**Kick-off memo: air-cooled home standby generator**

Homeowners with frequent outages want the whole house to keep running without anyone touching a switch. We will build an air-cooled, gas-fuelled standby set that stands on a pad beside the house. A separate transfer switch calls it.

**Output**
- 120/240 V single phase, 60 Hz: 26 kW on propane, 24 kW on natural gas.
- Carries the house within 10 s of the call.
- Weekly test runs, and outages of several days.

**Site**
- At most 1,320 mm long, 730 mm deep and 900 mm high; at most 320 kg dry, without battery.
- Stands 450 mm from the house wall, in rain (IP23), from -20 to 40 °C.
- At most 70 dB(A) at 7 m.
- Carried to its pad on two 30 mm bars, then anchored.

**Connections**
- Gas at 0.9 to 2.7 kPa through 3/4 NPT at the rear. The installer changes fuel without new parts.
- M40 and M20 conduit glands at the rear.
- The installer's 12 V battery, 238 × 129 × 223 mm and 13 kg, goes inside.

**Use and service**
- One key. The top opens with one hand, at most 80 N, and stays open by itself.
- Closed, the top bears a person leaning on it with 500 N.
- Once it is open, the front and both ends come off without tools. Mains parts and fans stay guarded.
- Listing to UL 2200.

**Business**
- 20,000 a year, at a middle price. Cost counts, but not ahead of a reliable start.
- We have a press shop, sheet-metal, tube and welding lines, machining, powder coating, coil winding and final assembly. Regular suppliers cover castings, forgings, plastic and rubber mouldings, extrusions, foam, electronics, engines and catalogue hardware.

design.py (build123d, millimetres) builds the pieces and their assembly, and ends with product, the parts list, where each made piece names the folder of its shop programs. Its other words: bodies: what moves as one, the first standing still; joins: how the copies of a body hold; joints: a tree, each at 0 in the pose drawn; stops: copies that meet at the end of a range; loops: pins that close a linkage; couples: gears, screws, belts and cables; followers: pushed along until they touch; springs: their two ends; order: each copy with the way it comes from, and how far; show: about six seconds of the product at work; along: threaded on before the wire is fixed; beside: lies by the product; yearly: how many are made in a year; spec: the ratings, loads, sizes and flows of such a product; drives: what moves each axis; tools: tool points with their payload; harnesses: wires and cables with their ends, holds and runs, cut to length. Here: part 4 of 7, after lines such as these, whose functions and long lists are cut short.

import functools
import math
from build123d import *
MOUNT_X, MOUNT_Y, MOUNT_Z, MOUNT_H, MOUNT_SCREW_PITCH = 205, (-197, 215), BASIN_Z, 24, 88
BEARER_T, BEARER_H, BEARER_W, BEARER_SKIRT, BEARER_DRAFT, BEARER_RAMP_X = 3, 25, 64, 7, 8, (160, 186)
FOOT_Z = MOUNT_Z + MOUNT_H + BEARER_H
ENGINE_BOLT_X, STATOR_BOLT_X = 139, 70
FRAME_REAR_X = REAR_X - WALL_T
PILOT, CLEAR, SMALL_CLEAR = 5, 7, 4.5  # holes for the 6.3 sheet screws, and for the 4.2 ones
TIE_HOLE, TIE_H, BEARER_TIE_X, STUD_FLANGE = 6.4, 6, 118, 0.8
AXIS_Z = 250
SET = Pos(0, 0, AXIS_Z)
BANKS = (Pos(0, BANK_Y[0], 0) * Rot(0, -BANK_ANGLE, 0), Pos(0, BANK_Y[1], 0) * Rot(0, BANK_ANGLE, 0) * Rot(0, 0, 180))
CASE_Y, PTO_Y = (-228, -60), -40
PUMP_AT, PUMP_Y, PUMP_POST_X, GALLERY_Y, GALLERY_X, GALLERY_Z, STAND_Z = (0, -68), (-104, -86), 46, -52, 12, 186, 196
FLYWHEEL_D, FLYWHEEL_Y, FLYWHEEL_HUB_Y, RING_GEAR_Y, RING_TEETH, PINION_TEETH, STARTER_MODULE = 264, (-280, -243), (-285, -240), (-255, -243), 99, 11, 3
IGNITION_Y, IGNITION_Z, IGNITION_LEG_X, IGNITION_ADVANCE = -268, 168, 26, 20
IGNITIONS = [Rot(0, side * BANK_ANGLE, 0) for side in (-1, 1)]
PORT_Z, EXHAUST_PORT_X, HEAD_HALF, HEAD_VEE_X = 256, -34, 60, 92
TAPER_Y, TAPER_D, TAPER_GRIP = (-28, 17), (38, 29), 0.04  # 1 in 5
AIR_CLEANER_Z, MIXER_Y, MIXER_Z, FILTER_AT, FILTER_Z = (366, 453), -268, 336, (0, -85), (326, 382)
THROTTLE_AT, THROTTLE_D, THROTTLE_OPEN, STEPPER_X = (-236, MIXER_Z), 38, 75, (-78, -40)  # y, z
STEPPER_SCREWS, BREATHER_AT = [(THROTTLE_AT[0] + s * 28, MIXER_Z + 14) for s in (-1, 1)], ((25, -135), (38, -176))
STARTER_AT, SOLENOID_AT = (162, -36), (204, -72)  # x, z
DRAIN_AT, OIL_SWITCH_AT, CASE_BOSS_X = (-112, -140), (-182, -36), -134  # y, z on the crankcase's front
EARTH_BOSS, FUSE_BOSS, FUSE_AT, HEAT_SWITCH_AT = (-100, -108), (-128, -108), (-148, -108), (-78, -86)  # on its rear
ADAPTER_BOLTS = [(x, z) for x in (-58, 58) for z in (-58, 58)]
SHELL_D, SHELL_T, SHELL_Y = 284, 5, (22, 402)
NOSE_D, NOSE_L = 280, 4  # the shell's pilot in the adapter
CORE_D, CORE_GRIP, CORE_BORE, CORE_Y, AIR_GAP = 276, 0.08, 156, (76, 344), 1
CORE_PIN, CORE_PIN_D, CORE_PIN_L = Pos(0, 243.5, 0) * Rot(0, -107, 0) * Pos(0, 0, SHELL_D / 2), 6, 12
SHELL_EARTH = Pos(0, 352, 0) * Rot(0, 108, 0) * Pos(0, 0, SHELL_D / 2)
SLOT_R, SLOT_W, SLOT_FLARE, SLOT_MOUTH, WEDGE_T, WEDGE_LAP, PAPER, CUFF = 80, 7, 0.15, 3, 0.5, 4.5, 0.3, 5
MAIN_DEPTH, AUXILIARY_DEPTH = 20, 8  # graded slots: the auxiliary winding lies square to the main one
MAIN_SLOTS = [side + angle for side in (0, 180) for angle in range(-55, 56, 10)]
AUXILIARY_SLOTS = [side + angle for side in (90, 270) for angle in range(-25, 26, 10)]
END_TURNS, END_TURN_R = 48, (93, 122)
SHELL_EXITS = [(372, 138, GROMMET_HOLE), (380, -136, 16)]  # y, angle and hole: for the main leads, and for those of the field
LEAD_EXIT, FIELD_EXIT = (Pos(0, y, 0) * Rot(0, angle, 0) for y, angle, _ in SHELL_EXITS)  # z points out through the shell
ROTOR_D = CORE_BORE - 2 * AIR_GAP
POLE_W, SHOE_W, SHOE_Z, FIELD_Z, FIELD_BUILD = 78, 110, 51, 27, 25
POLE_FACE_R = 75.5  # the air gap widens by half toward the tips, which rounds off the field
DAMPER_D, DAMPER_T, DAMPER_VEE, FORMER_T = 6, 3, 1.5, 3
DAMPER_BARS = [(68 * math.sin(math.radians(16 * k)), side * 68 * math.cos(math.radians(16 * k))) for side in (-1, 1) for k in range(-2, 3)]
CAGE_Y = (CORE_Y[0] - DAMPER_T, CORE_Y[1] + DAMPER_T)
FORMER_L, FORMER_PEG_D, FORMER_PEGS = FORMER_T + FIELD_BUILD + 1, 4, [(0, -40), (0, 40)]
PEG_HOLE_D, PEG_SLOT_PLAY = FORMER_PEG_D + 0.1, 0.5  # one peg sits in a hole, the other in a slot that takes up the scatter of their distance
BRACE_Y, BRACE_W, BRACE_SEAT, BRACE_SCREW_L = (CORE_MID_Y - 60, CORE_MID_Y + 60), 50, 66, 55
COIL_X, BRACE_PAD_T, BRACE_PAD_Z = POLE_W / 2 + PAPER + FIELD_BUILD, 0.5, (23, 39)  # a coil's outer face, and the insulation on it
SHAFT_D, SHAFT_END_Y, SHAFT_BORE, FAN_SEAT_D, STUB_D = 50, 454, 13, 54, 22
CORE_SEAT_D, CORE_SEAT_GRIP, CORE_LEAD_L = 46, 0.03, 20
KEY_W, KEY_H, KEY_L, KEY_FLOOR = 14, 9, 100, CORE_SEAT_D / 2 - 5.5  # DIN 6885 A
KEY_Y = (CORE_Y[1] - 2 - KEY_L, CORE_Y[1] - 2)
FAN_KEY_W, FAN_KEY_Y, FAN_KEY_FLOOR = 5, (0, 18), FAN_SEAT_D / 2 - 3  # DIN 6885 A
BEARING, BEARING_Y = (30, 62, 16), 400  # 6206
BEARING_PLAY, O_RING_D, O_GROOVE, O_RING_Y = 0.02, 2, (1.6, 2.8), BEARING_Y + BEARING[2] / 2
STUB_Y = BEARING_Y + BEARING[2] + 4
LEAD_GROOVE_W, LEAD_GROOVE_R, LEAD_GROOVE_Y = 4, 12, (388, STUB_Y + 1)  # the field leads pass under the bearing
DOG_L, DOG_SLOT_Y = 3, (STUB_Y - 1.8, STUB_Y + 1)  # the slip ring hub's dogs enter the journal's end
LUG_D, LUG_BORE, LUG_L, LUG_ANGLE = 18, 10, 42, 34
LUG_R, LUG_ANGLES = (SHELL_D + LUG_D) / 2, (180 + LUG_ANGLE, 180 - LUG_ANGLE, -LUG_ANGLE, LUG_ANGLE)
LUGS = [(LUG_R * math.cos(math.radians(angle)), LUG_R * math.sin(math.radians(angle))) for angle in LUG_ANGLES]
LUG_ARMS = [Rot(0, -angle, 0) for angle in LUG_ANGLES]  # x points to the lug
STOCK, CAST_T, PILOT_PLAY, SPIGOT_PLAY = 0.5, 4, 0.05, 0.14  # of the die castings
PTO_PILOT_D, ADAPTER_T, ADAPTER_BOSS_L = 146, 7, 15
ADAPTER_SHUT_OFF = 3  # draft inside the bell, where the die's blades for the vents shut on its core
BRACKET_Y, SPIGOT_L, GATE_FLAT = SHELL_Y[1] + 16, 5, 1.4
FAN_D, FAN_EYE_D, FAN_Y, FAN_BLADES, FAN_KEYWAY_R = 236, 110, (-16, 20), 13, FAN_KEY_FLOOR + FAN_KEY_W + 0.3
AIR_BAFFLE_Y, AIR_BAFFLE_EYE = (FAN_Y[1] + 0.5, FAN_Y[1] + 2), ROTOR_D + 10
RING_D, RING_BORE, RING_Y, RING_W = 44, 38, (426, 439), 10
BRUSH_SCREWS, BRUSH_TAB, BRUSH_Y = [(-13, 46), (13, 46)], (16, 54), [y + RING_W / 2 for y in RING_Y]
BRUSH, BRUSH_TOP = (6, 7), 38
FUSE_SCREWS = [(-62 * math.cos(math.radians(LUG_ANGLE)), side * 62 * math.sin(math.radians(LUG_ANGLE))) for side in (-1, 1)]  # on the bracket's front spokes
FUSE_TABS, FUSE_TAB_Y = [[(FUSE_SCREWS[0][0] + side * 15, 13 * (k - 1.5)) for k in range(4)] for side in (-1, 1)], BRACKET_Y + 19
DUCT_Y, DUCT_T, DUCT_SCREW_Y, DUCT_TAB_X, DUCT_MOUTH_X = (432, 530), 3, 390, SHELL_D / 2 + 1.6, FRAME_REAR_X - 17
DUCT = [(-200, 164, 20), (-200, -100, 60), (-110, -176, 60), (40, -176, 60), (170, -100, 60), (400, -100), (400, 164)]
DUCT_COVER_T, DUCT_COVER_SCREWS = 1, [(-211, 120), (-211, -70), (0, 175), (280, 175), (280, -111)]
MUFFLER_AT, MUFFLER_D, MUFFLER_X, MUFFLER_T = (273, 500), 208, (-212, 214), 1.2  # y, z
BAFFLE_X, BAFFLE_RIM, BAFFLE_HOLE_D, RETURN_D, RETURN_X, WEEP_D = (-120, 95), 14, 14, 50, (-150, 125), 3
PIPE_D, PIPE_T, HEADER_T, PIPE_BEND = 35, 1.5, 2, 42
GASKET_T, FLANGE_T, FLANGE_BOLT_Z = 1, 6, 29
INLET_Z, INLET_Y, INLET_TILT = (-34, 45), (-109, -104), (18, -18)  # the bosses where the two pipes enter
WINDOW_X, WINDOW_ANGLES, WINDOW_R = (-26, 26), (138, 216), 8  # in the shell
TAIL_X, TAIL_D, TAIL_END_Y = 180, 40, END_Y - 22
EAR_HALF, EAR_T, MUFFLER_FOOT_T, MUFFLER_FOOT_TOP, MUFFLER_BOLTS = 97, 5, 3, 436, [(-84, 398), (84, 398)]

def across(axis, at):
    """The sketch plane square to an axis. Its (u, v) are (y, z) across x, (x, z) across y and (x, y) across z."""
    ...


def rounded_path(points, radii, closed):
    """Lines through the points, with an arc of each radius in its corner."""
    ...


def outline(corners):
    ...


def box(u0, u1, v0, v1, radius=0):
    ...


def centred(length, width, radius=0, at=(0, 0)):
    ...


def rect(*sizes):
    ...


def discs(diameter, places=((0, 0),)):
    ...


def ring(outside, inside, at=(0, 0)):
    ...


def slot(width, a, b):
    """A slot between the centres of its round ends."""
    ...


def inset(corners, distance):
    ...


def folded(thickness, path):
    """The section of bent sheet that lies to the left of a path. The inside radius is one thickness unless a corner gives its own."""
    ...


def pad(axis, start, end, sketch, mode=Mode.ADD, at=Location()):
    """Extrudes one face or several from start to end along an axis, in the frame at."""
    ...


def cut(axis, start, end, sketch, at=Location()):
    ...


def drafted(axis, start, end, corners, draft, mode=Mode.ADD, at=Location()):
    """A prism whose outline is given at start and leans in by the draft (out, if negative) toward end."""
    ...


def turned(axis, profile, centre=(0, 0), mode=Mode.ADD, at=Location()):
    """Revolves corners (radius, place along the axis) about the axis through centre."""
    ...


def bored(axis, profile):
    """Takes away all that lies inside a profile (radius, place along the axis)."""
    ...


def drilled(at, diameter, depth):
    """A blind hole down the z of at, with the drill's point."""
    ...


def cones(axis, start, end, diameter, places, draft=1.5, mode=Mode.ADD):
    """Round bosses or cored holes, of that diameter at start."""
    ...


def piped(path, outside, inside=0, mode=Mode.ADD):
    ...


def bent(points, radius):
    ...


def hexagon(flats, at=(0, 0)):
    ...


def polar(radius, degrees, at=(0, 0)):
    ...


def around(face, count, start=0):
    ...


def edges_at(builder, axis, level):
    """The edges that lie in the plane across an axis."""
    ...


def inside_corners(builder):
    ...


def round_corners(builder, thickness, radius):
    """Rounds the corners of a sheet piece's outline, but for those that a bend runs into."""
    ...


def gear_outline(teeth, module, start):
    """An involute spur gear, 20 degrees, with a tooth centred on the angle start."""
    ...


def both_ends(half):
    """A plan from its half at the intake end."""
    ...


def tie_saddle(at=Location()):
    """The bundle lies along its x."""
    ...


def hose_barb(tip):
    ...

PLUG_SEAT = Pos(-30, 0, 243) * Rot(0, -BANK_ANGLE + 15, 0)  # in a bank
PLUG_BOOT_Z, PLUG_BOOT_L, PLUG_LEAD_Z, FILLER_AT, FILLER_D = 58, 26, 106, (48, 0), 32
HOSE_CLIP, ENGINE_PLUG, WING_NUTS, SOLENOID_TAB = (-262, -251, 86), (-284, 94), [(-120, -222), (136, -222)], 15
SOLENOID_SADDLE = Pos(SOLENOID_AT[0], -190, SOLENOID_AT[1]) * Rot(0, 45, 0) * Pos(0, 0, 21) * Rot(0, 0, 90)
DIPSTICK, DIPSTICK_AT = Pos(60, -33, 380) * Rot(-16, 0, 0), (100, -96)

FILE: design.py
def make_intake_manifold():
    """Two runners, the throttle body and the gas mixer."""
    joint = (0, -196, 290)
    runners = [bent([(bank * Pos(HEAD_VEE_X, 0, PORT_Z)).position, (bank * Pos(HEAD_VEE_X + 45, 0, PORT_Z)).position, joint], 30) for bank in BANKS]
    with BuildPart() as part:
        for bank in BANKS:
            pad("x", HEAD_VEE_X, HEAD_VEE_X + 8, outline(centred(70, 40, 14, (0, PORT_Z))), at=bank)
            pad("x", HEAD_VEE_X + 8, HEAD_VEE_X + 13, [hexagon(10, (s * 26, PORT_Z)) for s in (-1, 1)], at=bank)
        pad("x", STEPPER_X[1], 0, discs(10, STEPPER_SCREWS))
        pad("x", -28, 28, discs(16, [THROTTLE_AT]))
        for wall, mode in ((3.5, Mode.ADD), (0, Mode.SUBTRACT)):
            for runner in runners:
                piped(runner, 27 + 2 * wall, mode=mode)
            pad("z", 268 - wall, MIXER_Z + 20 + wall, outline(centred(42 + 2 * wall, 40 + 2 * wall, 8, joint[:2])), mode)
            pad("y", joint[1], -290 - wall, discs(THROTTLE_D + 2 * wall, [(0, MIXER_Z)]), mode)
            pad("z", MIXER_Z, AIR_CLEANER_Z[0], discs(34 + 2 * wall, [(0, MIXER_Y)]), mode)
            pad("x", 0, 48, discs(16 if wall else 12, [(MIXER_Y, MIXER_Z)]), mode)
            if wall:
                turned("x", hose_barb(48), (MIXER_Y, MIXER_Z))
        cut("x", -28, 26, discs(8.1, [THROTTLE_AT]))
        cut("x", STEPPER_X[1], STEPPER_X[1] + 12, discs(4, STEPPER_SCREWS))
    return part.part


def make_throttle():
    with BuildPart() as part:
        turned("x", [(2.48, STEPPER_X[1] + 1), (6, STEPPER_X[1] + 1), (6, -28.1), (4, -28.1), (4, 25.8), (0, 25.8), (0, -30), (2.48, -30)])
        pad("y", -0.6, 0.6, discs(THROTTLE_D - 0.4))
    return part.part


def make_stepper_case():
    """The governor's motor, with the bracket that guards it."""
    (x0, x1), (y, z) = STEPPER_X, THROTTLE_AT
    with BuildPart() as part:
        pad("x", x0, x1, outline(centred(42, 42, 5, THROTTLE_AT)))
        pad("x", x1 - 2, x1, slot(11, *STEPPER_SCREWS))
        pad("x", x0 - 2, x0, outline([(-178, 307, 2), (-178, 326, 2), (-214, 326), (-214, z + 22, 4), (y - 22, z + 22, 4), (y - 22, 307, 2)]))
        cut("x", x0 - 2, x0, slot(7, (-186, 315), (-204, 315)))
        cut("x", x1 - 2, x1, discs(4.5, STEPPER_SCREWS))
        cut("x", x0 + 4, x1, discs(5.1, [THROTTLE_AT]))
        cut("x", x0 + 8, x1 - 8, discs(22.2, [THROTTLE_AT]))
    return part.part


def make_stepper_shaft():
    x0, x1 = STEPPER_X
    with BuildPart() as part:
        pad("x", x0 + 4.2, -30, discs(5))
        pad("x", x0 + 8.1, x1 - 8.1, discs(22))
    return part.part


def make_filter_stand():
    """Carries the oil filter above the vee."""
    (x, y), top = FILTER_AT, FILTER_Z[0]
    with BuildPart() as part:
        pad("z", STAND_Z, STAND_Z + 8, outline(centred(70, 36, 8, FILTER_AT)))
        pad("z", STAND_Z + 8, STAND_Z + 13, [hexagon(10, (x + s * 28, y)) for s in (-1, 1)])
        pad("z", STAND_Z, top - 20, outline(centred(40, 20, 8, FILTER_AT)))
        turned("z", [(0, top - 34), (17, top - 34), (38, top - 26), (38, top), (0, top)], FILTER_AT)
        add([Pos(0, 0, z) * Solid.extrude(outline(centred(76, 50, 8, FILTER_AT)), (0, 0, 2)) for z in range(STAND_Z + 24, top - 38, 7)])
        cut("z", STAND_Z, top, discs(7, [(x + s * GALLERY_X, y) for s in (-1, 1)]))
        cut("z", top - 8, top, [slot(7, (x + GALLERY_X, y), (x + 31, y)), slot(7, (x - GALLERY_X, y), FILTER_AT)])
    return part.part


def make_oil_filter():
    """A spin-on can: the oil enters at its rim and leaves through the element's middle."""
    z0, z1 = FILTER_Z
    with BuildPart() as part:
        turned("z", [(5, z0), (39.5, z0), (39.5, z0 + 5), (38, z0 + 5), (38, z1, 6), (0, z1), (0, z1 - 1), (37, z1 - 1, 5), (37, z0 + 3), (5, z0 + 3)], FILTER_AT)
        cut("z", z0, z0 + 3, discs(6, [polar(31, 60 * k, FILTER_AT) for k in range(6)]))
    return part.part


def dipstick_way(foot):
    return bent([DIPSTICK.position, (DIPSTICK * Pos(0, 0, -90)).position, (*DIPSTICK_AT, 170), (*DIPSTICK_AT, foot)], 60)


def make_dipstick_tube():
    with BuildPart() as part:
        piped(dipstick_way(50), 13, 10)
    return part.part


def make_dipstick():
    with BuildPart() as part:
        turned("z", [(0, -8), (5, -8), (5, 0), (10, 0), (10, 8, 2), (5, 15), (0, 15)], at=DIPSTICK)
        pad("y", -4, 4, outline([(-4, 12), (4, 12), (13, 32, 12), (11, 50, 8), (-11, 50, 8), (-13, 32, 12)]), at=DIPSTICK)
        cut("y", -4, 4, slot(14, (0, 32), (0, 39)), DIPSTICK)
        piped(dipstick_way(-125), 3)
    return part.part


def make_lifting_eye():
    with BuildPart() as part:
        pad("x", HEAD_VEE_X, HEAD_VEE_X + 8, rect(-44, -20, 280, 300, 3))
        pad("y", -34, -31, [outline([(HEAD_VEE_X + 2, 285), (HEAD_VEE_X + 14, 285), (HEAD_VEE_X + 33, 346), (HEAD_VEE_X + 11, 354), (HEAD_VEE_X + 2, 320)]),
                            *discs(24, [(HEAD_VEE_X + 22, 350)])])
        cut("y", -34, -31, discs(15, [(HEAD_VEE_X + 22, 350)]))
    return part.part


def make_starter():
    """Motor, and solenoid with its M8 stud and 6.3 tab"""
    y, (x, z) = CASE_Y[0] + 8, SOLENOID_AT
    with BuildPart() as part:
        turned("y", [(0, y - 36), (6, y - 36), (6, y - 8), (20, y - 8), (20, y), (36, y), (36, y + 28), (35, y + 28), (35, y + 112), (36, y + 112), (36, y + 126, 5), (12, y + 126),
                     (12, y + 131, 2), (0, y + 131)], STARTER_AT)
        pad("y", y + 126, y + 130, [hexagon(8, polar(25, angle, STARTER_AT)) for angle in (60, 240)])
        turned("y", [(0, y), (22, y), (22, y + 80, 4), (4, y + 80), (4, y + 96), (0, y + 96)], SOLENOID_AT)
        pad("y", y + 86, y + 92, hexagon(13, SOLENOID_AT))
        tie_saddle(SOLENOID_SADDLE)
        pad("y", y + 80, y + 90, outline(centred(6.3, 0.8, 0, (x, z - SOLENOID_TAB))))
    return part.part


def make_starter_pinion():
    """At rest, clear of the ring gear."""
    with BuildPart() as part:
        pad("y", RING_GEAR_Y[1] + 2, CASE_Y[0], gear_outline(PINION_TEETH, STARTER_MODULE, 0))
        cut("y", RING_GEAR_Y[1], CASE_Y[0], discs(12))
    return part.part


def make_oil_switch():
    with BuildPart() as part:
        pad("x", -142, CASE_BOSS_X, hexagon(19, OIL_SWITCH_AT))
        pad("x", -150, -142, discs(12, [OIL_SWITCH_AT]))
    return part.part


def make_temperature_switch():
    """Its bulb stands in the sump. At 150 C it grounds the controller's shutdown input, as the oil switch does without pressure"""
    x = -CASE_BOSS_X
    with BuildPart() as part:
        turned("x", [(0, x - 22), (5, x - 22, 2), (5, x + 14), (0, x + 14)], HEAT_SWITCH_AT)
        pad("x", x, x + 7, hexagon(17, HEAT_SWITCH_AT))
    return part.part


def make_drain_valve():
    y, z = DRAIN_AT
    with BuildPart() as part:
        pad("x", -160, -152, discs(16, [DRAIN_AT]))
        pad("y", y - 22, y + 11, outline(centred(18, 18, 2, (-168, z))))
        pad("y", y - 52, y - 22, hexagon(19, (-168, z)))
        pad("z", z, z + 17, discs(12, [(-168, y - 38)]))
        pad("z", z + 17, z + 20, slot(9, (-168, y - 46), (-168, y - 30)))
        pad("y", y - 68, y - 52, discs(12, [(-168, z)]))
    return part.part


def make_drain_hose():
    (y, z), (clip_x, clip_y, clip_z) = DRAIN_AT, HOSE_CLIP
    way = [(-168, y - 52, z), (-168, clip_y, z), (clip_x, clip_y, clip_z - 22), (clip_x, clip_y, clip_z + 60), (-246, -264, 242), (-188, -298, 304)]
    with BuildPart() as part:
        piped(rounded_path([Vector(p) for p in way], [0, 55, 55, 250, 110, 0], False), 20, 12)
    return part.part


def make_plug_lead(side):
    """From a spark plug's boot to its coil under the blower housing."""
    boot, coil, z = BANKS[side > 0] * PLUG_SEAT * Pos(-PLUG_BOOT_L, 0, PLUG_BOOT_Z), IGNITIONS[side > 0] * Pos(0, IGNITION_Y, IGNITION_Z + 16), PLUG_LEAD_Z
    way = [boot.position, (boot * Pos(-22, 0, 0)).position, (side * 247, boot.position.Y - 26, z), (side * 245, -248, z), (side * 205, -250, z),
           (coil * Pos(0, 0, 40)).position, coil.position]
    with BuildPart() as part:
        piped(bent(way, 14), 7)
    return part.part


def make_engine_plug():
    """The ignition's connector, through the wall of the blower housing."""
    with BuildPart() as part:
        pad("x", -252, -238, outline(centred(24, 24, 1, ENGINE_PLUG)))
        pad("x", -240, -238, outline(centred(32, 14, 1, ENGINE_PLUG)))
        pad("x", -238, -232, discs(12, [ENGINE_PLUG]))
        pad("x", -254, -252, [outline(centred(2, 18, 0, (ENGINE_PLUG[0] + y, ENGINE_PLUG[1] + 3))) for y in (-7, 0, 7)])
    return part.part


def make_fuse_holder():
    """Guards the loom and the solenoid's feed beside the starter's stud"""
    x, (y, z) = -CASE_BOSS_X, FUSE_AT
    with BuildPart() as part:
        pad("x", x, x + 2, slot(14, FUSE_BOSS, FUSE_AT))
        pad("y", y + 8, y - 10, rect(x, x + 28, z - 16, z + 16, 3))
        pad("z", z + 16, z + 24, rect(x + 2, x + 26, y - 8, y + 6, 2))  # the fuses' cap
        cut("x", x, x + 2, discs(6.6, [FUSE_BOSS]))
    return part.part


def make_solenoid_relay():
    """Switches the solenoid's 35 A on a short loop of its own"""
    x, (y, z) = -CASE_BOSS_X, FUSE_AT
    with BuildPart() as part:
        pad("y", y - 10, y - 34, rect(x + 1, x + 27, z - 13, z + 13, 2))
    return part.part


# ---------------------------------------------------------------- alternator, bearers and exhaust

def bearer_pressing(skirt=BEARER_SKIRT):
    """A channel, open downward, whose round ends step down to cups over the mounts."""
    half = [(BEARER_RAMP_X[0], BEARER_H, 16), (BEARER_RAMP_X[1], BEARER_T, 12), (2 * MOUNT_X, BEARER_T), (2 * MOUNT_X, -2 * BEARER_H)]
    side, lean = half + [(-c[0], *c[1:]) for c in half[::-1]], math.radians(BEARER_DRAFT)
    with BuildPart() as part:
        for wall, mode in ((0, Mode.ADD), (BEARER_T, Mode.SUBTRACT)):
            flank = [(BEARER_W / 2 - wall / math.cos(lean) - z * math.tan(lean), z) for z in (-skirt, BEARER_H + 1)]
            with BuildPart(mode=mode) as form:
                pad("x", -MOUNT_X, MOUNT_X, outline(flank + [(-y, z) for y, z in flank[::-1]]))
                for x, turn in ((-MOUNT_X, 90), (MOUNT_X, -90)):
                    revolve(Pos(x, 0) * Rot(0, 0, turn) * Plane.XZ.location * outline([(0, flank[0][1]), *flank, (0, flank[1][1])]), Axis((x, 0, 0), UP), 180)
                pad("y", -BEARER_W, BEARER_W, outline(inset(side, wall)), Mode.INTERSECT)
                fillet([edge for face in form.faces() if face.normal_at().Z > 0.5 for edge in face.edges() if abs((edge % 0.2).X) > 0.1], 8 - wall)
    return part.part


def bearer_holes():
    return [(d, s * x) for s in (-1, 1) for d, x in ((9, MOUNT_X), (9, STATOR_BOLT_X), (11, ENGINE_BOLT_X), (TIE_HOLE, BEARER_TIE_X))]


def make_bearer():
    """The pressed cross member under the engine and under the stator; it rests on the mounts at z = 0."""
    with BuildPart() as part:
        add(bearer_pressing())
        cut("z", -1, BEARER_H + 1, [discs(d, [(x, 0)])[0] for d, x in bearer_holes()])
    return part.part


def make_rubber_mount():
    ears = [(0, s * MOUNT_SCREW_PITCH / 2) for s in (-1, 1)]
    with BuildPart() as part:
        pad("z", 0, 2, outline([(0, -59, 8), (32, 0, 26), (0, 59, 8), (-32, 0, 26)]))
        turned("z", [(0, 2), (25, 2), (21, MOUNT_H), (4, MOUNT_H), (4, MOUNT_H + 15), (0, MOUNT_H + 15)])
        cut("z", 0, 2, discs(CLEAR, ears))
    return part.part


def adapter_room():
    """The bell's hollow, as (radius, y)."""
    y0, floor, face, mouth = PTO_Y, PTO_Y + 5.5, SHELL_Y[0] + STOCK, NOSE_D / 2 - STOCK
    lean = (face - floor) * math.tan(math.radians(ADAPTER_SHUT_OFF))
    return [(0, y0 + ADAPTER_T), (96, y0 + ADAPTER_T, 2), (99, floor, 2), (mouth - lean, floor, 4), (mouth, face), (0, face)]


def adapter_casting():
    y0, face, r, bore = PTO_Y, SHELL_Y[0] + STOCK, SHELL_D / 2, PTO_PILOT_D / 2 - STOCK
    ear = [(r - 8, -33), (LUG_R + 10.5, -15, 6), (LUG_R + 10.5, 15, 6), (r - 8, 33)]
    with BuildPart() as casting:
        turned("y", [(bore - 0.25, y0 - STOCK), (92, y0 - STOCK), (94, y0 + 1, 1.5), (r + 2, y0 + 1, 8), (r + 4, face), (bore + 3.2, face)])
        for arm in LUG_ARMS:
            drafted("y", face, face - 6, ear, 2, at=arm)
            drafted("y", face - 6, face - ADAPTER_BOSS_L, box(r - 10, LUG_R + 7.5, -7, 7, 6.5), 2, at=arm)
            for side in (-1, 1):  # gussets
                loft([arm * across("y", y).location * rect(r - 4, reach, side * 13.5 - half, side * 13.5 + half)
                      for y, reach, half in ((face - 6, LUG_R + 6, 2.4), (y0 + 12, r + 4, 1.4))], ruled=True)
        fillet(inside_corners(casting), 1.2)
        turned("y", adapter_room(), mode=Mode.SUBTRACT)
        with BuildPart(mode=Mode.PRIVATE) as rib:
            drafted("y", y0 + 4, FAN_Y[0] - 6, box(100, r - 1, -2.2, 2.2, 1.5), 2.5)
        add([Rot(0, side + LUG_ANGLE * k / 2, 0) * rib.part for side in (0, 180) for k in range(-2, 3)])
        fillet(casting.edges(Select.NEW), 1)
        with BuildPart(mode=Mode.PRIVATE) as vent:
            drafted("y", y0 - 1, face - 12, box(r - 24, r + 20, -4.5, 4.5, 3), 1.5)
        add([Rot(0, side + 5.6 * k, 0) * vent.part for side in (90, 270) for k in range(-7, 8)], mode=Mode.SUBTRACT)
        cones("y", face, face - ADAPTER_BOSS_L, 6.6, LUGS, 2.4, Mode.SUBTRACT)
    return casting.part


def adapter_bores():
    """The engine's pilot and the stator's, as (radius, y)."""
    pilot, nose, y0, y1 = (PTO_PILOT_D + PILOT_PLAY) / 2, NOSE_D / 2, PTO_Y, SHELL_Y[0]
    return [[(pilot + 1.5, y0 - 1), (pilot, y0 + 0.5), (pilot, y0 + ADAPTER_T + 1)], [(nose, y1 - NOSE_L - 0.5), (nose, y1 - 0.5), (nose + 1.5, y1 + 1)]]


def make_adapter():
    """Bell between crankcase and stator; the fan blows out through finger-safe slots, above and below."""
    y0, y1 = PTO_Y, SHELL_Y[0]
    with BuildPart() as part:
        add(adapter_casting())
        pad("y", y0, y1, discs(2 * SHELL_D), Mode.INTERSECT)
        for bore in adapter_bores():
            bored("y", bore)
        cut("y", y0, y0 + ADAPTER_T + 1, discs(11, ADAPTER_BOLTS))
        cut("y", y1 - ADAPTER_BOSS_L, y1, discs(8, LUGS))
    return part.part


def shell_cuts():
    """The nose outside, and the core's seat inside, as (radius, y)."""
    (y0, y1), nose, seat = SHELL_Y, (NOSE_D - PILOT_PLAY) / 2, CORE_D / 2
    return [(nose - 0.5, y0 - NOSE_L), (nose, y0 - NOSE_L + 1), (nose, y0)], [(seat, CORE_Y[0]), (seat, y1 - 2), (seat + 0.5, y1)]


def make_stator_shell():
    (y0, y1), (nose, seat) = SHELL_Y, shell_cuts()
    with BuildPart() as part:
        turned("y", [*nose, (SHELL_D / 2, y0), (SHELL_D / 2, y1), *seat[::-1], (SHELL_D / 2 - SHELL_T, CORE_Y[0]), (SHELL_D / 2 - SHELL_T, y0 - NOSE_L)])
        for at, (_, _, hole) in zip((LEAD_EXIT, FIELD_EXIT), SHELL_EXITS):
            cut("z", CORE_D / 2 - 10, SHELL_D / 2 + 1, discs(hole), at)
        cut("z", -SHELL_T, 1, discs(CORE_PIN_D), CORE_PIN)
        cut("z", -SHELL_T, 1, discs(6), SHELL_EARTH)
        cut("x", -SHELL_D, SHELL_D, discs(6, [(DUCT_SCREW_Y, 0)]))
    return part.part


def shell_grommet(hole):
    """As it sits, bent to the shell."""
    with BuildPart() as part:
        pad("z", CORE_D / 2 - 10, SHELL_D / 2 + 4, ring(hole + 4, hole - 6))
        pad("y", -30, 30, ring(SHELL_D + 6, CORE_D - 6), Mode.INTERSECT)
        cut("y", -30, 30, ring(SHELL_D, CORE_D))
        pad("z", CORE_D / 2 - 2, SHELL_D / 2 + 1, ring(hole + 0.6, hole - 6))
    return part.part


def make_stator_lug():
    with BuildPart() as part:
        pad("z", 0, LUG_L, ring(LUG_D, LUG_BORE))
    return part.part


def make_stator_foot():
    half, thickness, floor = 100, SHELL_T, FOOT_Z - AXIS_Z
    top = -math.sqrt((SHELL_D / 2) ** 2 - (half - thickness) ** 2)
    with BuildPart() as part:
        pad("y", MOUNT_Y[1] - 24, MOUNT_Y[1] + 24, folded(thickness, [(-half, top), (-half, floor), (half, floor), (half, top)]))
        cut("z", floor, floor + thickness, discs(9, [(s * STATOR_BOLT_X, MOUNT_Y[1]) for s in (-1, 1)]))
    return part.part


def make_air_baffle():
    """Shrouds the fan's blades, so that the core's air ways and the end turns lie on its suction side."""
    with BuildPart() as part:
        pad("y", *AIR_BAFFLE_Y, ring(SHELL_D - 2 * SHELL_T - 0.2, AIR_BAFFLE_EYE))
    return part.part


def make_muffler_ear():
    tip = math.sqrt((SHELL_D / 2) ** 2 - (EAR_HALF - 8) ** 2)
    with BuildPart() as part:
        pad("y", -EAR_T, 0, rect(-EAR_HALF, EAR_HALF, AXIS_Z + tip, MUFFLER_BOLTS[0][1] + 13, 4))
        cut("y", -EAR_T, 0, discs(SHELL_D, [(0, AXIS_Z)]) + discs(9, MUFFLER_BOLTS))
    return part.part


def slot_walls(depth, start=0):
    """A stator slot along +u: its two flanks and its round-cornered bottom, from so far behind the tooth tips."""
    near, far = (SLOT_W + SLOT_FLARE * start) / 2, (SLOT_W + SLOT_FLARE * depth) / 2
    return [(SLOT_R + start, -near), (SLOT_R + depth, -far, 2 * PAPER), (SLOT_R + depth, far, 2 * PAPER), (SLOT_R + start, near)]


def in_slots(face, angles):
    return [Rot(0, 0, angle) * face for angle in angles]


def stator_stack(stock=0):
    with BuildSketch() as lamination:
        add(ring(CORE_D + CORE_GRIP + 2 * stock, CORE_BORE))
        add(in_slots(outline(slot_walls(MAIN_DEPTH)), MAIN_SLOTS) + in_slots(outline(slot_walls(AUXILIARY_DEPTH)), AUXILIARY_SLOTS), mode=Mode.SUBTRACT)
        add(in_slots(rect(CORE_BORE / 2 - 1, SLOT_R + 1, -SLOT_MOUTH / 2, SLOT_MOUTH / 2), MAIN_SLOTS + AUXILIARY_SLOTS), mode=Mode.SUBTRACT)
        add(in_slots(rect(CORE_D / 2 - 12, CORE_D, -19, 19, 4), (70, 90, 110, 250, 270, 290)), mode=Mode.SUBTRACT)  # air ways behind the shallow slots
    with BuildPart() as stack:
        pad("y", *CORE_Y, lamination.face())
    return stack.part


def make_stator_core():
    with BuildPart() as part:
        add(stator_stack())
        drilled(CORE_PIN, CORE_PIN_D, CORE_PIN_L + 1)
    return part.part


def slot_liner(depth):
    with BuildPart() as part:
        pad("y", CORE_Y[0] - CUFF, CORE_Y[1] + CUFF, folded(PAPER, [corner[:2] for corner in slot_walls(depth)]))
    return part.part


def make_slot_liner():
    return slot_liner(MAIN_DEPTH)


def make_auxiliary_liner():
    return slot_liner(AUXILIARY_DEPTH)


def wedge_path():
    """Up one side of the liner, across the slot's mouth and down the other."""
    near, far = ((SLOT_W + SLOT_FLARE * depth) / 2 - PAPER for depth in (0, WEDGE_LAP))
    return both_ends([(SLOT_R + WEDGE_LAP, far), (SLOT_R, near)])


def make_slot_wedge():
    """A channel that caps the winding, with its legs lapped inside the liner."""
    with BuildPart() as part:
        pad("y", CORE_Y[0] - CUFF, CORE_Y[1] + CUFF, folded(WEDGE_T, wedge_path()))
    return part.part


def winding(depth, angles, straight, radii, start):
    """The room that a winding fills: its sides in the lined slots, and a ring of end turns from start beyond each end of the core."""
    (leg_u, leg_v), (top_u, top_v) = wedge_path()[:2]
    bottom = inset(slot_walls(depth), PAPER)[2]
    (y0, y1), side = CORE_Y, outline(both_ends([bottom, (leg_u + 0.1, leg_v), (leg_u + 0.1, leg_v - WEDGE_T), (top_u + WEDGE_T, top_v - WEDGE_T, WEDGE_T)]))
    with BuildPart() as part:
        for near, far in ((y0 - start, y0 - END_TURNS), (y1 + start, y1 + END_TURNS)):
            turned("y", box(*radii, near, far, (radii[1] - radii[0]) * 0.3))
        pad("y", y0 - straight, y1 + straight, in_slots(side, angles))
    return part.part


def make_stator_winding():
    """Two 120 V windings of 18 turns each."""
    return winding(MAIN_DEPTH, MAIN_SLOTS, 26, END_TURN_R, 8)


def make_auxiliary_winding():
    """18 turns, 137 V, for the field."""
    return winding(AUXILIARY_DEPTH, AUXILIARY_SLOTS, 36, (SLOT_R + WEDGE_LAP + 0.5, END_TURN_R[0] - 1), 27)


def shaft_profile(stock=0):
    """The outside as (radius, y), with so much left on the seats of core and bearing for the grinder."""
    fan, core, journal, stub, collar_y = FAN_SEAT_D / 2, (CORE_SEAT_D + CORE_SEAT_GRIP) / 2, BEARING[0] / 2 + 0.005, STUB_D / 2 + 0.04, CAGE_Y[0] - FORMER_L - 1
    lead, lead_y = CORE_SEAT_D / 2 - 0.05, CORE_Y[1] - CORE_LEAD_L
    return [(fan - 1, TAPER_Y[0]), (fan, TAPER_Y[0] + 3), (fan, FAN_Y[1]), (fan + 2, FAN_Y[1]), (fan + 2, collar_y - 4), (SHAFT_D / 2, collar_y), (SHAFT_D / 2, CORE_Y[0]),
            (core + stock, CORE_Y[0]), (core + stock, lead_y - 2), (lead, lead_y), (lead, CAGE_Y[1] + FORMER_L), (18, CAGE_Y[1] + FORMER_L + 8), (18, BEARING_Y),
            (journal + stock, BEARING_Y),
            (journal + stock, STUB_Y - 2 - 4 * stock), (journal - 0.5, STUB_Y), (stub, STUB_Y), (stub, SHAFT_END_Y - 1.5), (stub - 0.5, SHAFT_END_Y)]


def shaft_taper():
    """The socket for the crankshaft, 5 deeper than its cone; the through bolt drives it up to a press fit."""
    return [((TAPER_D[0] - TAPER_GRIP) / 2, TAPER_Y[0]), ((TAPER_D[1] - TAPER_GRIP) / 2 - 0.5, TAPER_Y[1] + 5)]


def key_plan():
    return slot(KEY_W, (0, KEY_Y[0] + KEY_W / 2), (0, KEY_Y[1] - KEY_W / 2))


def fan_key_plan():
    return slot(FAN_KEY_W, (0, FAN_KEY_Y[0] + FAN_KEY_W / 2), (0, FAN_KEY_Y[1] - FAN_KEY_W / 2))


def make_rotor_shaft():
    """The poles' flux crosses it, so its bore is no wider than the through bolt needs."""
    with BuildPart() as part:
        turned("y", [*shaft_profile(), (SHAFT_BORE / 2, SHAFT_END_Y), (SHAFT_BORE / 2, shaft_taper()[1][1]), *shaft_taper()[::-1]])
        cut("z", KEY_FLOOR, SHAFT_D, key_plan())
        cut("x", -SHAFT_D, SHAFT_D, discs(8, [(y, 0) for y in BRACE_Y]))  # tapped for the coil braces
        cut("z", FAN_KEY_FLOOR, SHAFT_D, fan_key_plan())
        for side in (-1, 1):
            cut("z", side * LEAD_GROOVE_R, side * SHAFT_D, slot(LEAD_GROOVE_W, *[(0, y) for y in LEAD_GROOVE_Y]))
            cut("x", side * LEAD_GROOVE_R, side * SHAFT_D, slot(LEAD_GROOVE_W, *[(y, 0) for y in DOG_SLOT_Y]))
    return part.part


def make_rotor_key():
    with BuildPart() as part:
        pad("z", KEY_FLOOR, KEY_FLOOR + KEY_H, key_plan())
    return part.part


def make_fan_key():
    with BuildPart() as part:
        pad("z", FAN_KEY_FLOOR, FAN_KEY_FLOOR + FAN_KEY_W, fan_key_plan())
    return part.part


def rotor_lamination(bore, play=0):
    """Two salient poles, with the keyway and the holes of the damper bars."""
    with BuildSketch() as shoe:
        with Locations((0, ROTOR_D / 2 - POLE_FACE_R)):
            Circle(POLE_FACE_R - play)
        add(rect(-SHOE_W / 2, SHOE_W / 2, SHOE_Z, ROTOR_D), mode=Mode.INTERSECT)
    with BuildSketch() as lamination:
        add([outline(centred(POLE_W, 2 * SHOE_Z)), *around(shoe.face(), 2)])
        Circle(bore / 2, mode=Mode.SUBTRACT)
        add(rect(-KEY_W / 2 - play, KEY_W / 2 + play, 0, KEY_FLOOR + KEY_H + 0.3 + play), mode=Mode.SUBTRACT)
        add(discs(DAMPER_D + 0.1, DAMPER_BARS), mode=Mode.SUBTRACT)
    return lamination.face()


def rotor_stack(stock=0):
    with BuildPart() as stack:
        pad("y", *CORE_Y, rotor_lamination(CORE_SEAT_D - 2 * stock))
    return stack.part


def make_rotor_core():
    with BuildPart() as part:
        add(rotor_stack())
        cut("x", -POLE_W, POLE_W, discs(9, [(y, 0) for y in BRACE_Y]))
    return part.part


def make_damper_plate():
    """Shorts the bars to a cage, which damps the single-phase load's backward field and holds the stack together."""
    (x, z), locating = FORMER_PEGS
    with BuildPart() as part:
        pad("y", 0, DAMPER_T, rotor_lamination(SHAFT_D + 0.5, 0.25))
        cut("y", 0, DAMPER_T, [*discs(PEG_HOLE_D, [locating]), slot(PEG_HOLE_D, (x, z - PEG_SLOT_PLAY), (x, z + PEG_SLOT_PLAY))])
    return part.part


def make_damper_bar():
    """Its chamfers take the welds, which are dressed flush with the plates."""
    with BuildPart() as part:
        pad("y", *CAGE_Y, discs(DAMPER_D))
        chamfer(part.edges().filter_by(GeomType.CIRCLE), DAMPER_VEE)
    return part.part


def make_coil_former():
    """Insulates an end of both poles and the shaft; its ribbed lips carry the end turns. Its back is on y = 0."""
    lip = SHOE_Z - PAPER
    with BuildPart(mode=Mode.PRIVATE) as shoe:
        pad("y", 0, FORMER_T, outline([(-47, lip), (47, lip), (47, 59, 3), (23, 74, 30), (-23, 74, 30), (-47, 59, 3)]))
        drafted("y", FORMER_T, FORMER_L, box(-47, 47, lip, lip + 2.6), 0.5)
        for x in (-28, -9.5, 9.5, 28):
            loft([across("y", y).location * rect(x - half, x + half, lip + 1, top) for y, half, top in ((FORMER_T, 1, 67), (FORMER_L - 2, 0.75, lip + 4))], ruled=True)
        fillet(inside_corners(shoe), 0.7)
    with BuildPart() as part:
        pad("z", -lip, lip, outline([(-POLE_W / 2, 0), (POLE_W / 2, 0), (POLE_W / 2, FORMER_T, 2.5), (-POLE_W / 2, FORMER_T, 2.5)]))
        cones("y", FORMER_T, FORMER_L, 2 * FIELD_Z, [(0, 0)], 0.7)
        fillet(inside_corners(part), 0.6)
        add([Rot(0, turn, 0) * shoe.part for turn in (0, 180)])
        for side in (-1, 1):
            pad("x", 2.5 - POLE_W / 2, POLE_W / 2 - 2.5, outline([(1, side * (lip - 1)), (FORMER_T, side * (lip - 1)), (FORMER_T, side * lip, 0.6),
                                                                  (FORMER_T + 0.7, side * (lip + 0.01)),
                                                                  (FORMER_T + 0.7, side * (lip + 1)), (1, side * (lip + 1))]))
        cones("y", 0, 0.5 - DAMPER_T, FORMER_PEG_D, FORMER_PEGS)  # centre it on the damper plate
        cones("y", FORMER_L, 0, SHAFT_D + 0.2, [(0, 0)], -0.5, Mode.SUBTRACT)
    return part.part


def make_pole_liner():
    with BuildPart() as part:
        pad("y", *CAGE_Y, folded(PAPER, [(SHOE_W / 2 + 1, SHOE_Z), (POLE_W / 2, SHOE_Z), (POLE_W / 2, FIELD_Z - 6)]))
    return part.part


def make_field_coil():
    eye = box(-POLE_W / 2 - PAPER, POLE_W / 2 + PAPER, CAGE_Y[0] - FORMER_T, CAGE_Y[1] + FORMER_T, 2.5)
    with BuildPart() as part:
        pad("z", FIELD_Z, SHOE_Z - PAPER, outline(inset(eye, -FIELD_BUILD)))
        cut("z", FIELD_Z, SHOE_Z, outline(eye))
        fillet([edge for face in part.faces().filter_by(Plane.XY) for edge in face.inner_wires()[0].edges()], 0.6)
        pad("y", 0, SHAFT_END_Y, discs(ROTOR_D - 4), Mode.INTERSECT)
    return part.part


def brace_section():
    """A tee: its stem stands on the core between the coils, and its arms hold both against the spin. Its screw passes the core and grips in the shaft."""
    face = COIL_X + BRACE_PAD_T
    half = [(POLE_W / 2, 7, 1), (51, 7, 6), (face, BRACE_PAD_Z[0] - 1, 2), (face, 35, 1), (face + 3, 35, 1), (72, 22, 6), (72, 8, 1), (BRACE_SEAT, 8, 1.4)]
    return both_ends(half)


def make_coil_brace():
    with BuildPart() as part:
        pad("y", -BRACE_W / 2, BRACE_W / 2, outline(brace_section()))
        cut("x", POLE_W / 2, BRACE_SEAT, discs(9))
    return part.part


def make_brace_pad():
    """Insulates a field coil from a brace's arm."""
    with BuildPart() as part:
        pad("x", COIL_X, COIL_X + BRACE_PAD_T, rect(-BRACE_W / 2 - CUFF, BRACE_W / 2 + CUFF, *BRACE_PAD_Z, 1))
    return part.part


def fan_casting():
    (y0, y1), core, middle = FAN_Y, FAN_SEAT_D / 2 - 0.3, sum(FAN_Y) / 2
    with BuildPart() as casting:
        turned("y", [(core, y0 + 2), (core + 2, y0), (FAN_D / 2, y0), (FAN_D / 2 - 0.2, y0 + 3), (core + 4.6, y0 + 3, 2), (core + 3.7, y1), (core, y1), (core - 0.7, middle)])
        for side in (-1, 1):  # a rib over the keyway, and its counterweight
            drafted("y", y0 + 2, y1, box(-5.5, 5.5, side * (core + 0.5), side * (core + 6.8), 1.2), 1.5)
        fillet(inside_corners(casting), 0.6)
        with BuildPart(mode=Mode.PRIVATE) as blade:
            drafted("y", y0 + 2, y1 - 2, box(FAN_EYE_D / 2, FAN_D / 2 - 2, -1.8, 1.8, 1.5), 1.5)
        add([Rot(0, 360 * k / FAN_BLADES, 0) * blade.part for k in range(FAN_BLADES)])
        fillet(casting.edges(Select.NEW), 1)
    return casting.part


def fan_bore():
    (y0, y1), seat = FAN_Y, FAN_SEAT_D / 2 - 0.04
    return [(seat, y0), (seat, y1 - 2), (seat + 0.7, y1)]


def make_alternator_fan():
    with BuildPart() as part:
        add(fan_casting())
        bored("y", fan_bore())
        cut("y", *FAN_Y, rect(-FAN_KEY_W / 2, FAN_KEY_W / 2, 0, FAN_KEYWAY_R))
    return part.part

def hub_moulding():
    bore, seat, rim, barrier = STUB_D / 2, RING_BORE / 2, RING_D / 2, RING_Y[1] - RING_Y[0] - RING_W
    y0, y1 = RING_Y[0] - barrier, RING_Y[1] + RING_W + barrier
    grooves = [corner for y in RING_Y for corner in ((rim, y), (seat, y), (seat, y + RING_W), (rim, y + RING_W))]
    with BuildPart() as part:
        turned("y", [(bore - 0.5, STUB_Y), (bore + 1.4, STUB_Y), (bore + 1.5, y0, 0.5), (rim - 0.2, y0), *grooves, (rim + 0.1, y1), (bore - 0.2, y1)])
        for angle in range(18, 360, 36):
            reach = seat + 0.8 if angle % 180 == 90 else seat - 2
            drafted("y", y1, y0, [(bore + 2.2, -2.3, 1), (reach, -3.4, 1), (reach, 3.4, 1), (bore + 2.2, 2.3, 1)], 0.55, Mode.SUBTRACT, Rot(0, angle, 0))
        for side in (-1, 1):
            drafted("y", y0, STUB_Y - DOG_L, box(side * (LEAD_GROOVE_R + 0.15), side * (LEAD_GROOVE_R + 2.8), -1.6, 1.6, 0.7), 1)
    return part.part


def make_slip_ring_hub():
    """Moulded into both rings, and reamed. Two dogs drive it. Of its ten cored cells, those at top and bottom open onto the rings, for the field leads."""
    with BuildPart() as part:
        add(hub_moulding())
        cut("y", STUB_Y, SHAFT_END_Y, discs(STUB_D))
    return part.part


def make_slip_ring():
    with BuildPart() as part:
        pad("y", 0, RING_W, ring(RING_D, RING_BORE))
    return part.part


def make_brush_holder():
    with BuildPart() as part:
        pad("y", BRACKET_Y, BRACKET_Y + 4, rect(-19, 19, 38, 53, 4))
        pad("y", BRACKET_Y + 1, SHAFT_END_Y, rect(-7, 7, RING_D / 2 + 3, BRUSH_TAB[1] + 3, 2))
        cut("z", 0, BRUSH_TAB[1], [outline(centred(BRUSH[0] + 0.1, BRUSH[1] + 0.1, 0, (0, y))) for y in BRUSH_Y])
        cut("x", -7, 5, [outline(centred(6.3, 0.8, 0, (y, BRUSH_TAB[1]))) for y in BRUSH_Y])
        cut("y", BRACKET_Y, BRACKET_Y + 4, discs(4.5, BRUSH_SCREWS))
    return part.part


def make_brush():
    """Bedded to its ring."""
    with BuildPart() as part:
        pad("z", RING_D / 2 - 1, BRUSH_TOP, outline(centred(*BRUSH)))
        cut("y", -RING_W, RING_W, discs(RING_D + 0.06))
    return part.part


def make_brush_tab():
    """A 6.3 tab that seats the spring, with the brush's pigtail."""
    with BuildPart() as part:
        pad("z", BRUSH_TAB[1] - 0.4, BRUSH_TAB[1] + 0.4, rect(-BRUSH_TAB[0], 5, -3.15, 3.15, 0.8))
        pad("z", BRUSH_TOP, BRUSH_TAB[1], discs(1.5))
    return part.part


def bracket_casting():
    """A spider: rim with four ears, ribbed spokes and the bearing's hub, on a web at the shell's end."""
    y0, y1, r, hub = SHELL_Y[1] - STOCK, BRACKET_Y, SHELL_D / 2 + 1, BEARING[1] / 2 + 6
    floor, spigot, tip, core = y0 + STOCK + CAST_T, CORE_D / 2 + STOCK, SHELL_Y[1] - SPIGOT_L, BEARING[1] / 2 - 0.3
    ear = [(r - 22, -52), (LUG_R + 12, -28, 8), (LUG_R + 12, 28, 8), (r - 22, 52)]
    pocket = [(r - 1, 7.5), (LUG_R + 8, 7.5), (LUG_R + 8, 26), (r - 5, 38)]
    with BuildSketch() as windows:
        Circle(spigot - 7)
        add([Rot(0, 0, angle) * rect(0, r, -15.5, 15.5) for angle in LUG_ANGLES] + discs(2 * hub + 6) + [rect(-22, 22, 0, BRUSH_SCREWS[0][1] + 8)], mode=Mode.SUBTRACT)
        fillet(windows.vertices(), 3)
    with BuildPart() as casting:
        cones("y", y0, y1, 2 * r, [(0, 0)])
        for arm in LUG_ARMS:
            drafted("y", y0, y1, ear, 1.5, at=arm)
        fillet(inside_corners(casting), 8)
        drafted("y", y0, y1, box(-30, 30, -r - 5, GATE_FLAT - r), -1.5, Mode.SUBTRACT)  # a flat for the gate
        cones("y", y1, floor, 2 * (r - CAST_T), [(0, 0)], 3, Mode.SUBTRACT)
        with BuildPart(mode=Mode.SUBTRACT):  # the ears' pockets leave the rim whole, as a land for the duct's seal
            for arm in LUG_ARMS:
                for side in (-1, 1):
                    drafted("y", y1, floor, [(u, side * v, 2) for u, v in pocket][::side], 3, at=arm)
        for arm in LUG_ARMS:
            drafted("y", floor, y1 - 1.5, box(hub - 8, r, -3, 3), 2.5, at=arm)
        cones("y", floor, y1, 10, BRUSH_SCREWS, 2)
        cones("y", floor, y1, 12, FUSE_SCREWS, 2)
        turned("y", [(0, tip), (hub, tip), (hub + 0.2, y0), (hub - 0.4, y1), (0, y1)])
        turned("y", [(spigot - 4.2, tip), (spigot - 0.2, tip), (spigot, y0), (spigot - 4.6, y0)])
        fillet(inside_corners(casting), 1)
        turned("y", [(r - CAST_T - 3, floor - 1), (r - CAST_T + 1, floor - 1), (r - CAST_T + 1, floor + 3)])  # a haunch at the rim's foot
        extrude([across("y", floor).location * face for face in windows.faces()], floor - y0, dir=INTAKE, taper=4.5, mode=Mode.SUBTRACT)
        bored("y", [(core, tip), (core - 0.8, y1)])
        cones("y", y1, y0, 8.4, LUGS, 2.5, Mode.SUBTRACT)
        cones("y", y1, y1 - 9, 3.2, FUSE_SCREWS, 1.5, Mode.SUBTRACT)
    return casting.part


def bracket_cuts():
    """The spigot with its shoulder, and the bearing's seat, bored right through, with its groove, as (radius, y)."""
    y, tip, spigot, seat = SHELL_Y[1], SHELL_Y[1] - SPIGOT_L, (CORE_D - SPIGOT_PLAY) / 2, (BEARING[1] + BEARING_PLAY) / 2
    floor, near, far = BEARING[1] / 2 + O_GROOVE[0], O_RING_Y - O_GROOVE[1] / 2, O_RING_Y + O_GROOVE[1] / 2
    groove = [(seat, near), (floor, near), (floor, far), (seat, far)]
    return [(spigot - 0.5, tip), (spigot, tip + 1), (spigot, y)], [(seat + 1, tip - 1), (seat, tip + 2), *groove, (seat, BRACKET_Y + 1)]


def make_end_bracket():
    spigot, seat = bracket_cuts()
    with BuildPart() as part:
        add(bracket_casting())
        turned("y", [*spigot, (SHELL_D, spigot[-1][1]), (SHELL_D, spigot[0][1])], mode=Mode.SUBTRACT)
        bored("y", seat)
        cut("y", SHELL_Y[1] - 1, BRACKET_Y, discs(9, LUGS) + discs(4, BRUSH_SCREWS + FUSE_SCREWS))
    return part.part


def make_bearing_o_ring():
    with BuildPart() as part:
        Torus((BEARING[1] + O_GROOVE[0]) / 2, O_RING_D / 2)
    return part.part


def make_fuse_block():
    """Fuses both auxiliary leads and both sensing leads where they leave the windings. Like the brushes, it is reached under the duct's cover."""
    middle = (FUSE_SCREWS[0][0], 0)
    with BuildPart() as part:
        pad("y", BRACKET_Y, BRACKET_Y + 4, slot(12, *FUSE_SCREWS))
        pad("y", BRACKET_Y, BRACKET_Y + 10, outline(centred(38, 54, 2, middle)))
        pad("y", BRACKET_Y + 10, BRACKET_Y + 17, outline(centred(22, 52, 2, middle)))  # the fuses' cover
        pad("y", BRACKET_Y + 10, FUSE_TAB_Y, [outline(centred(0.8, 6.3, 0, tab)) for row in FUSE_TABS for tab in row])
        cut("y", BRACKET_Y, BRACKET_Y + 4, discs(4.5, FUSE_SCREWS))
    return part.part


def duct_hollow(wall, mode=Mode.ADD):
    drafted("y", DUCT_Y[0] + wall, DUCT_Y[1], inset(DUCT, wall), -1, mode)
    cones("y", BRACKET_Y - 1, DUCT_Y[0] + wall, SHELL_D - 20 - 2 * wall, [(0, 0)], -3, mode)


def duct_mouth(over, mode):
    """What lies beyond the duct's leaning mouth, and so far over its floor and flange."""
    y0, y1 = DUCT_Y[0] - over, DUCT_Y[1] + over
    face = [(DUCT_MOUTH_X + (y - DUCT_Y[1]) * math.tan(math.radians(1)), y) for y in (y1, y0)]
    pad("z", -200, 200, outline([*face, (450, y0), (450, y1)]), mode)


def duct_moulding():
    (y0, y1), tip = DUCT_Y, DUCT_SCREW_Y - 19
    flare = (y1 - y0) * math.tan(math.radians(1))
    with BuildPart() as part:
        duct_hollow(0)
        fillet(edges_at(part, "y", y0), 4)
        pad("y", y1 - DUCT_T, y1, outline(inset(DUCT, -flare - 4)))
        pad("y", y1 - DUCT_T, y1, discs(20, DUCT_COVER_SCREWS))
        cones("y", y1 - DUCT_T, y1 - 12, 9, DUCT_COVER_SCREWS)
        with BuildPart():  # tabs, over the end bracket to the shell
            for side in (-1, 1):
                loft([across("y", y).location * rect(side * (DUCT_TAB_X - draft), side * (DUCT_TAB_X + DUCT_T + draft), -20, 20)
                      for y in (y0, tip) for draft in [math.tan(math.radians(1.1)) * (y - DUCT_SCREW_Y - 5)]], ruled=True)
            pad("x", -SHELL_D, SHELL_D, outline([(y0, -19), (y0, 19), (tip, 17, 12), (tip, -17, 12)]), Mode.INTERSECT)
        duct_hollow(DUCT_T, Mode.SUBTRACT)
        duct_mouth(0, Mode.SUBTRACT)
        fillet(inside_corners(part), 1)
        cones("y", y1 - 12, y1, 3.2, DUCT_COVER_SCREWS, -0.5, Mode.SUBTRACT)
    return part.part


def make_alternator_duct():
    """Leads cool air from the rear wall's louvres to the end bracket."""
    with BuildPart() as part:
        add(duct_moulding())
        cut("x", -SHELL_D, SHELL_D, discs(CLEAR, [(DUCT_SCREW_Y, 0)]))
    return part.part


def make_duct_cover():
    """Closes the duct's back, and folds over its mouth as a screen"""
    (y0, y1), x, (low, high) = DUCT_Y, DUCT_MOUTH_X + DUCT_COVER_T, (corner[1] for corner in DUCT[-2:])
    with BuildPart() as part:
        pad("y", y1, y1 + DUCT_COVER_T, outline([(-222, 186, 20), (-222, -100, 40), (-120, -181, 40), (50, -181, 40), (170, -122, 40), (x - 4, -122, 4), (x - 4, 186, 4)]))
        pad("z", low - 6, high + 6, folded(DUCT_COVER_T, [(x - 10, y1), (x, y1), (x, y0 - 4)]))
        cut("x", x, x + DUCT_COVER_T, [slot(8, (y, z), (y + 30, z)) for y in (y0 + 13, y1 - 43) for z in range(low + 12, high - 8, 12)])
        cut("y", y1, y1 + DUCT_COVER_T, discs(SMALL_CLEAR, DUCT_COVER_SCREWS))
        round_corners(part, DUCT_COVER_T, 3)
    return part.part


def make_duct_seal():
    """A frame of sponge strip round the rear wall's louvres, which lets the set shake"""
    frame = box(DUCT_Y[0] - 3, DUCT_Y[1] + 5, DUCT[-2][1] - 6, DUCT[-1][1] + 6, 12)
    with BuildPart() as part:
        pad("x", FRAME_REAR_X - 20, FRAME_REAR_X, outline(frame))
        cut("x", FRAME_REAR_X - 20, FRAME_REAR_X, outline(inset(frame, 10)))
    return part.part


def make_collar_seal():
    """A ring of sponge strip round the duct's collar, as the end bracket's rim squeezes it from 20"""
    with BuildPart() as part:
        pad("y", BRACKET_Y, DUCT_Y[0], ring(SHELL_D + 1.6, SHELL_D - 18.4))
    return part.part


def exhaust_port(side):
    """The middle of a head's exhaust face; side 0 is the front."""
    return (SET * BANKS[side] * Pos(EXHAUST_PORT_X, (1 - 2 * side) * HEAD_HALF, PORT_Z)).position


def header_path(side):
    port, z = exhaust_port(side), MUFFLER_AT[1] + INLET_Z[side]
    return bent([port + (0, GASKET_T + 1, 0), (port.X, (48, 72)[side], port.Z), (0, 118, z), (0, MUFFLER_AT[0] - 70, z)], PIPE_BEND)


def header(side):
    with BuildPart() as part:
        piped(header_path(side), PIPE_D, PIPE_D - 2 * HEADER_T)
    return part.part


def make_front_header():
    return header(0)


def make_rear_header():
    return header(1)


def port_flange(thickness, bore):
    with BuildPart() as part:
        pad("y", 0, thickness, outline([(0, -52, 10), (28, 0, 23), (0, 52, 10), (-28, 0, 23)]))
        cut("y", 0, thickness, discs(bore) + discs(9, [(0, -FLANGE_BOLT_Z), (0, FLANGE_BOLT_Z)]))
    return part.part


def make_exhaust_gasket():
    return port_flange(GASKET_T, PIPE_D - 2 * PIPE_T)


def make_header_flange():
    return port_flange(FLANGE_T, PIPE_D + 0.2)


def sector(angles):
    return outline([(0, 0), *[polar(2 * MUFFLER_D, angle) for angle in (angles[0], sum(angles) / 2, angles[1])]])


def make_muffler_shell():
    with BuildPart() as part:
        pad("x", *MUFFLER_X, ring(MUFFLER_D, MUFFLER_D - 2 * MUFFLER_T))
        cut("x", *WINDOW_X, sector(WINDOW_ANGLES))
        fillet([edge for edge in part.edges() if edge.length < 2 * MUFFLER_T], WINDOW_R)
        cut("y", 0, MUFFLER_D, discs(TAIL_D + 0.4, [(TAIL_X, 0)]))
        cut("z", -MUFFLER_D, 0, discs(WEEP_D, [(TAIL_X, 0)]))
    return part.part
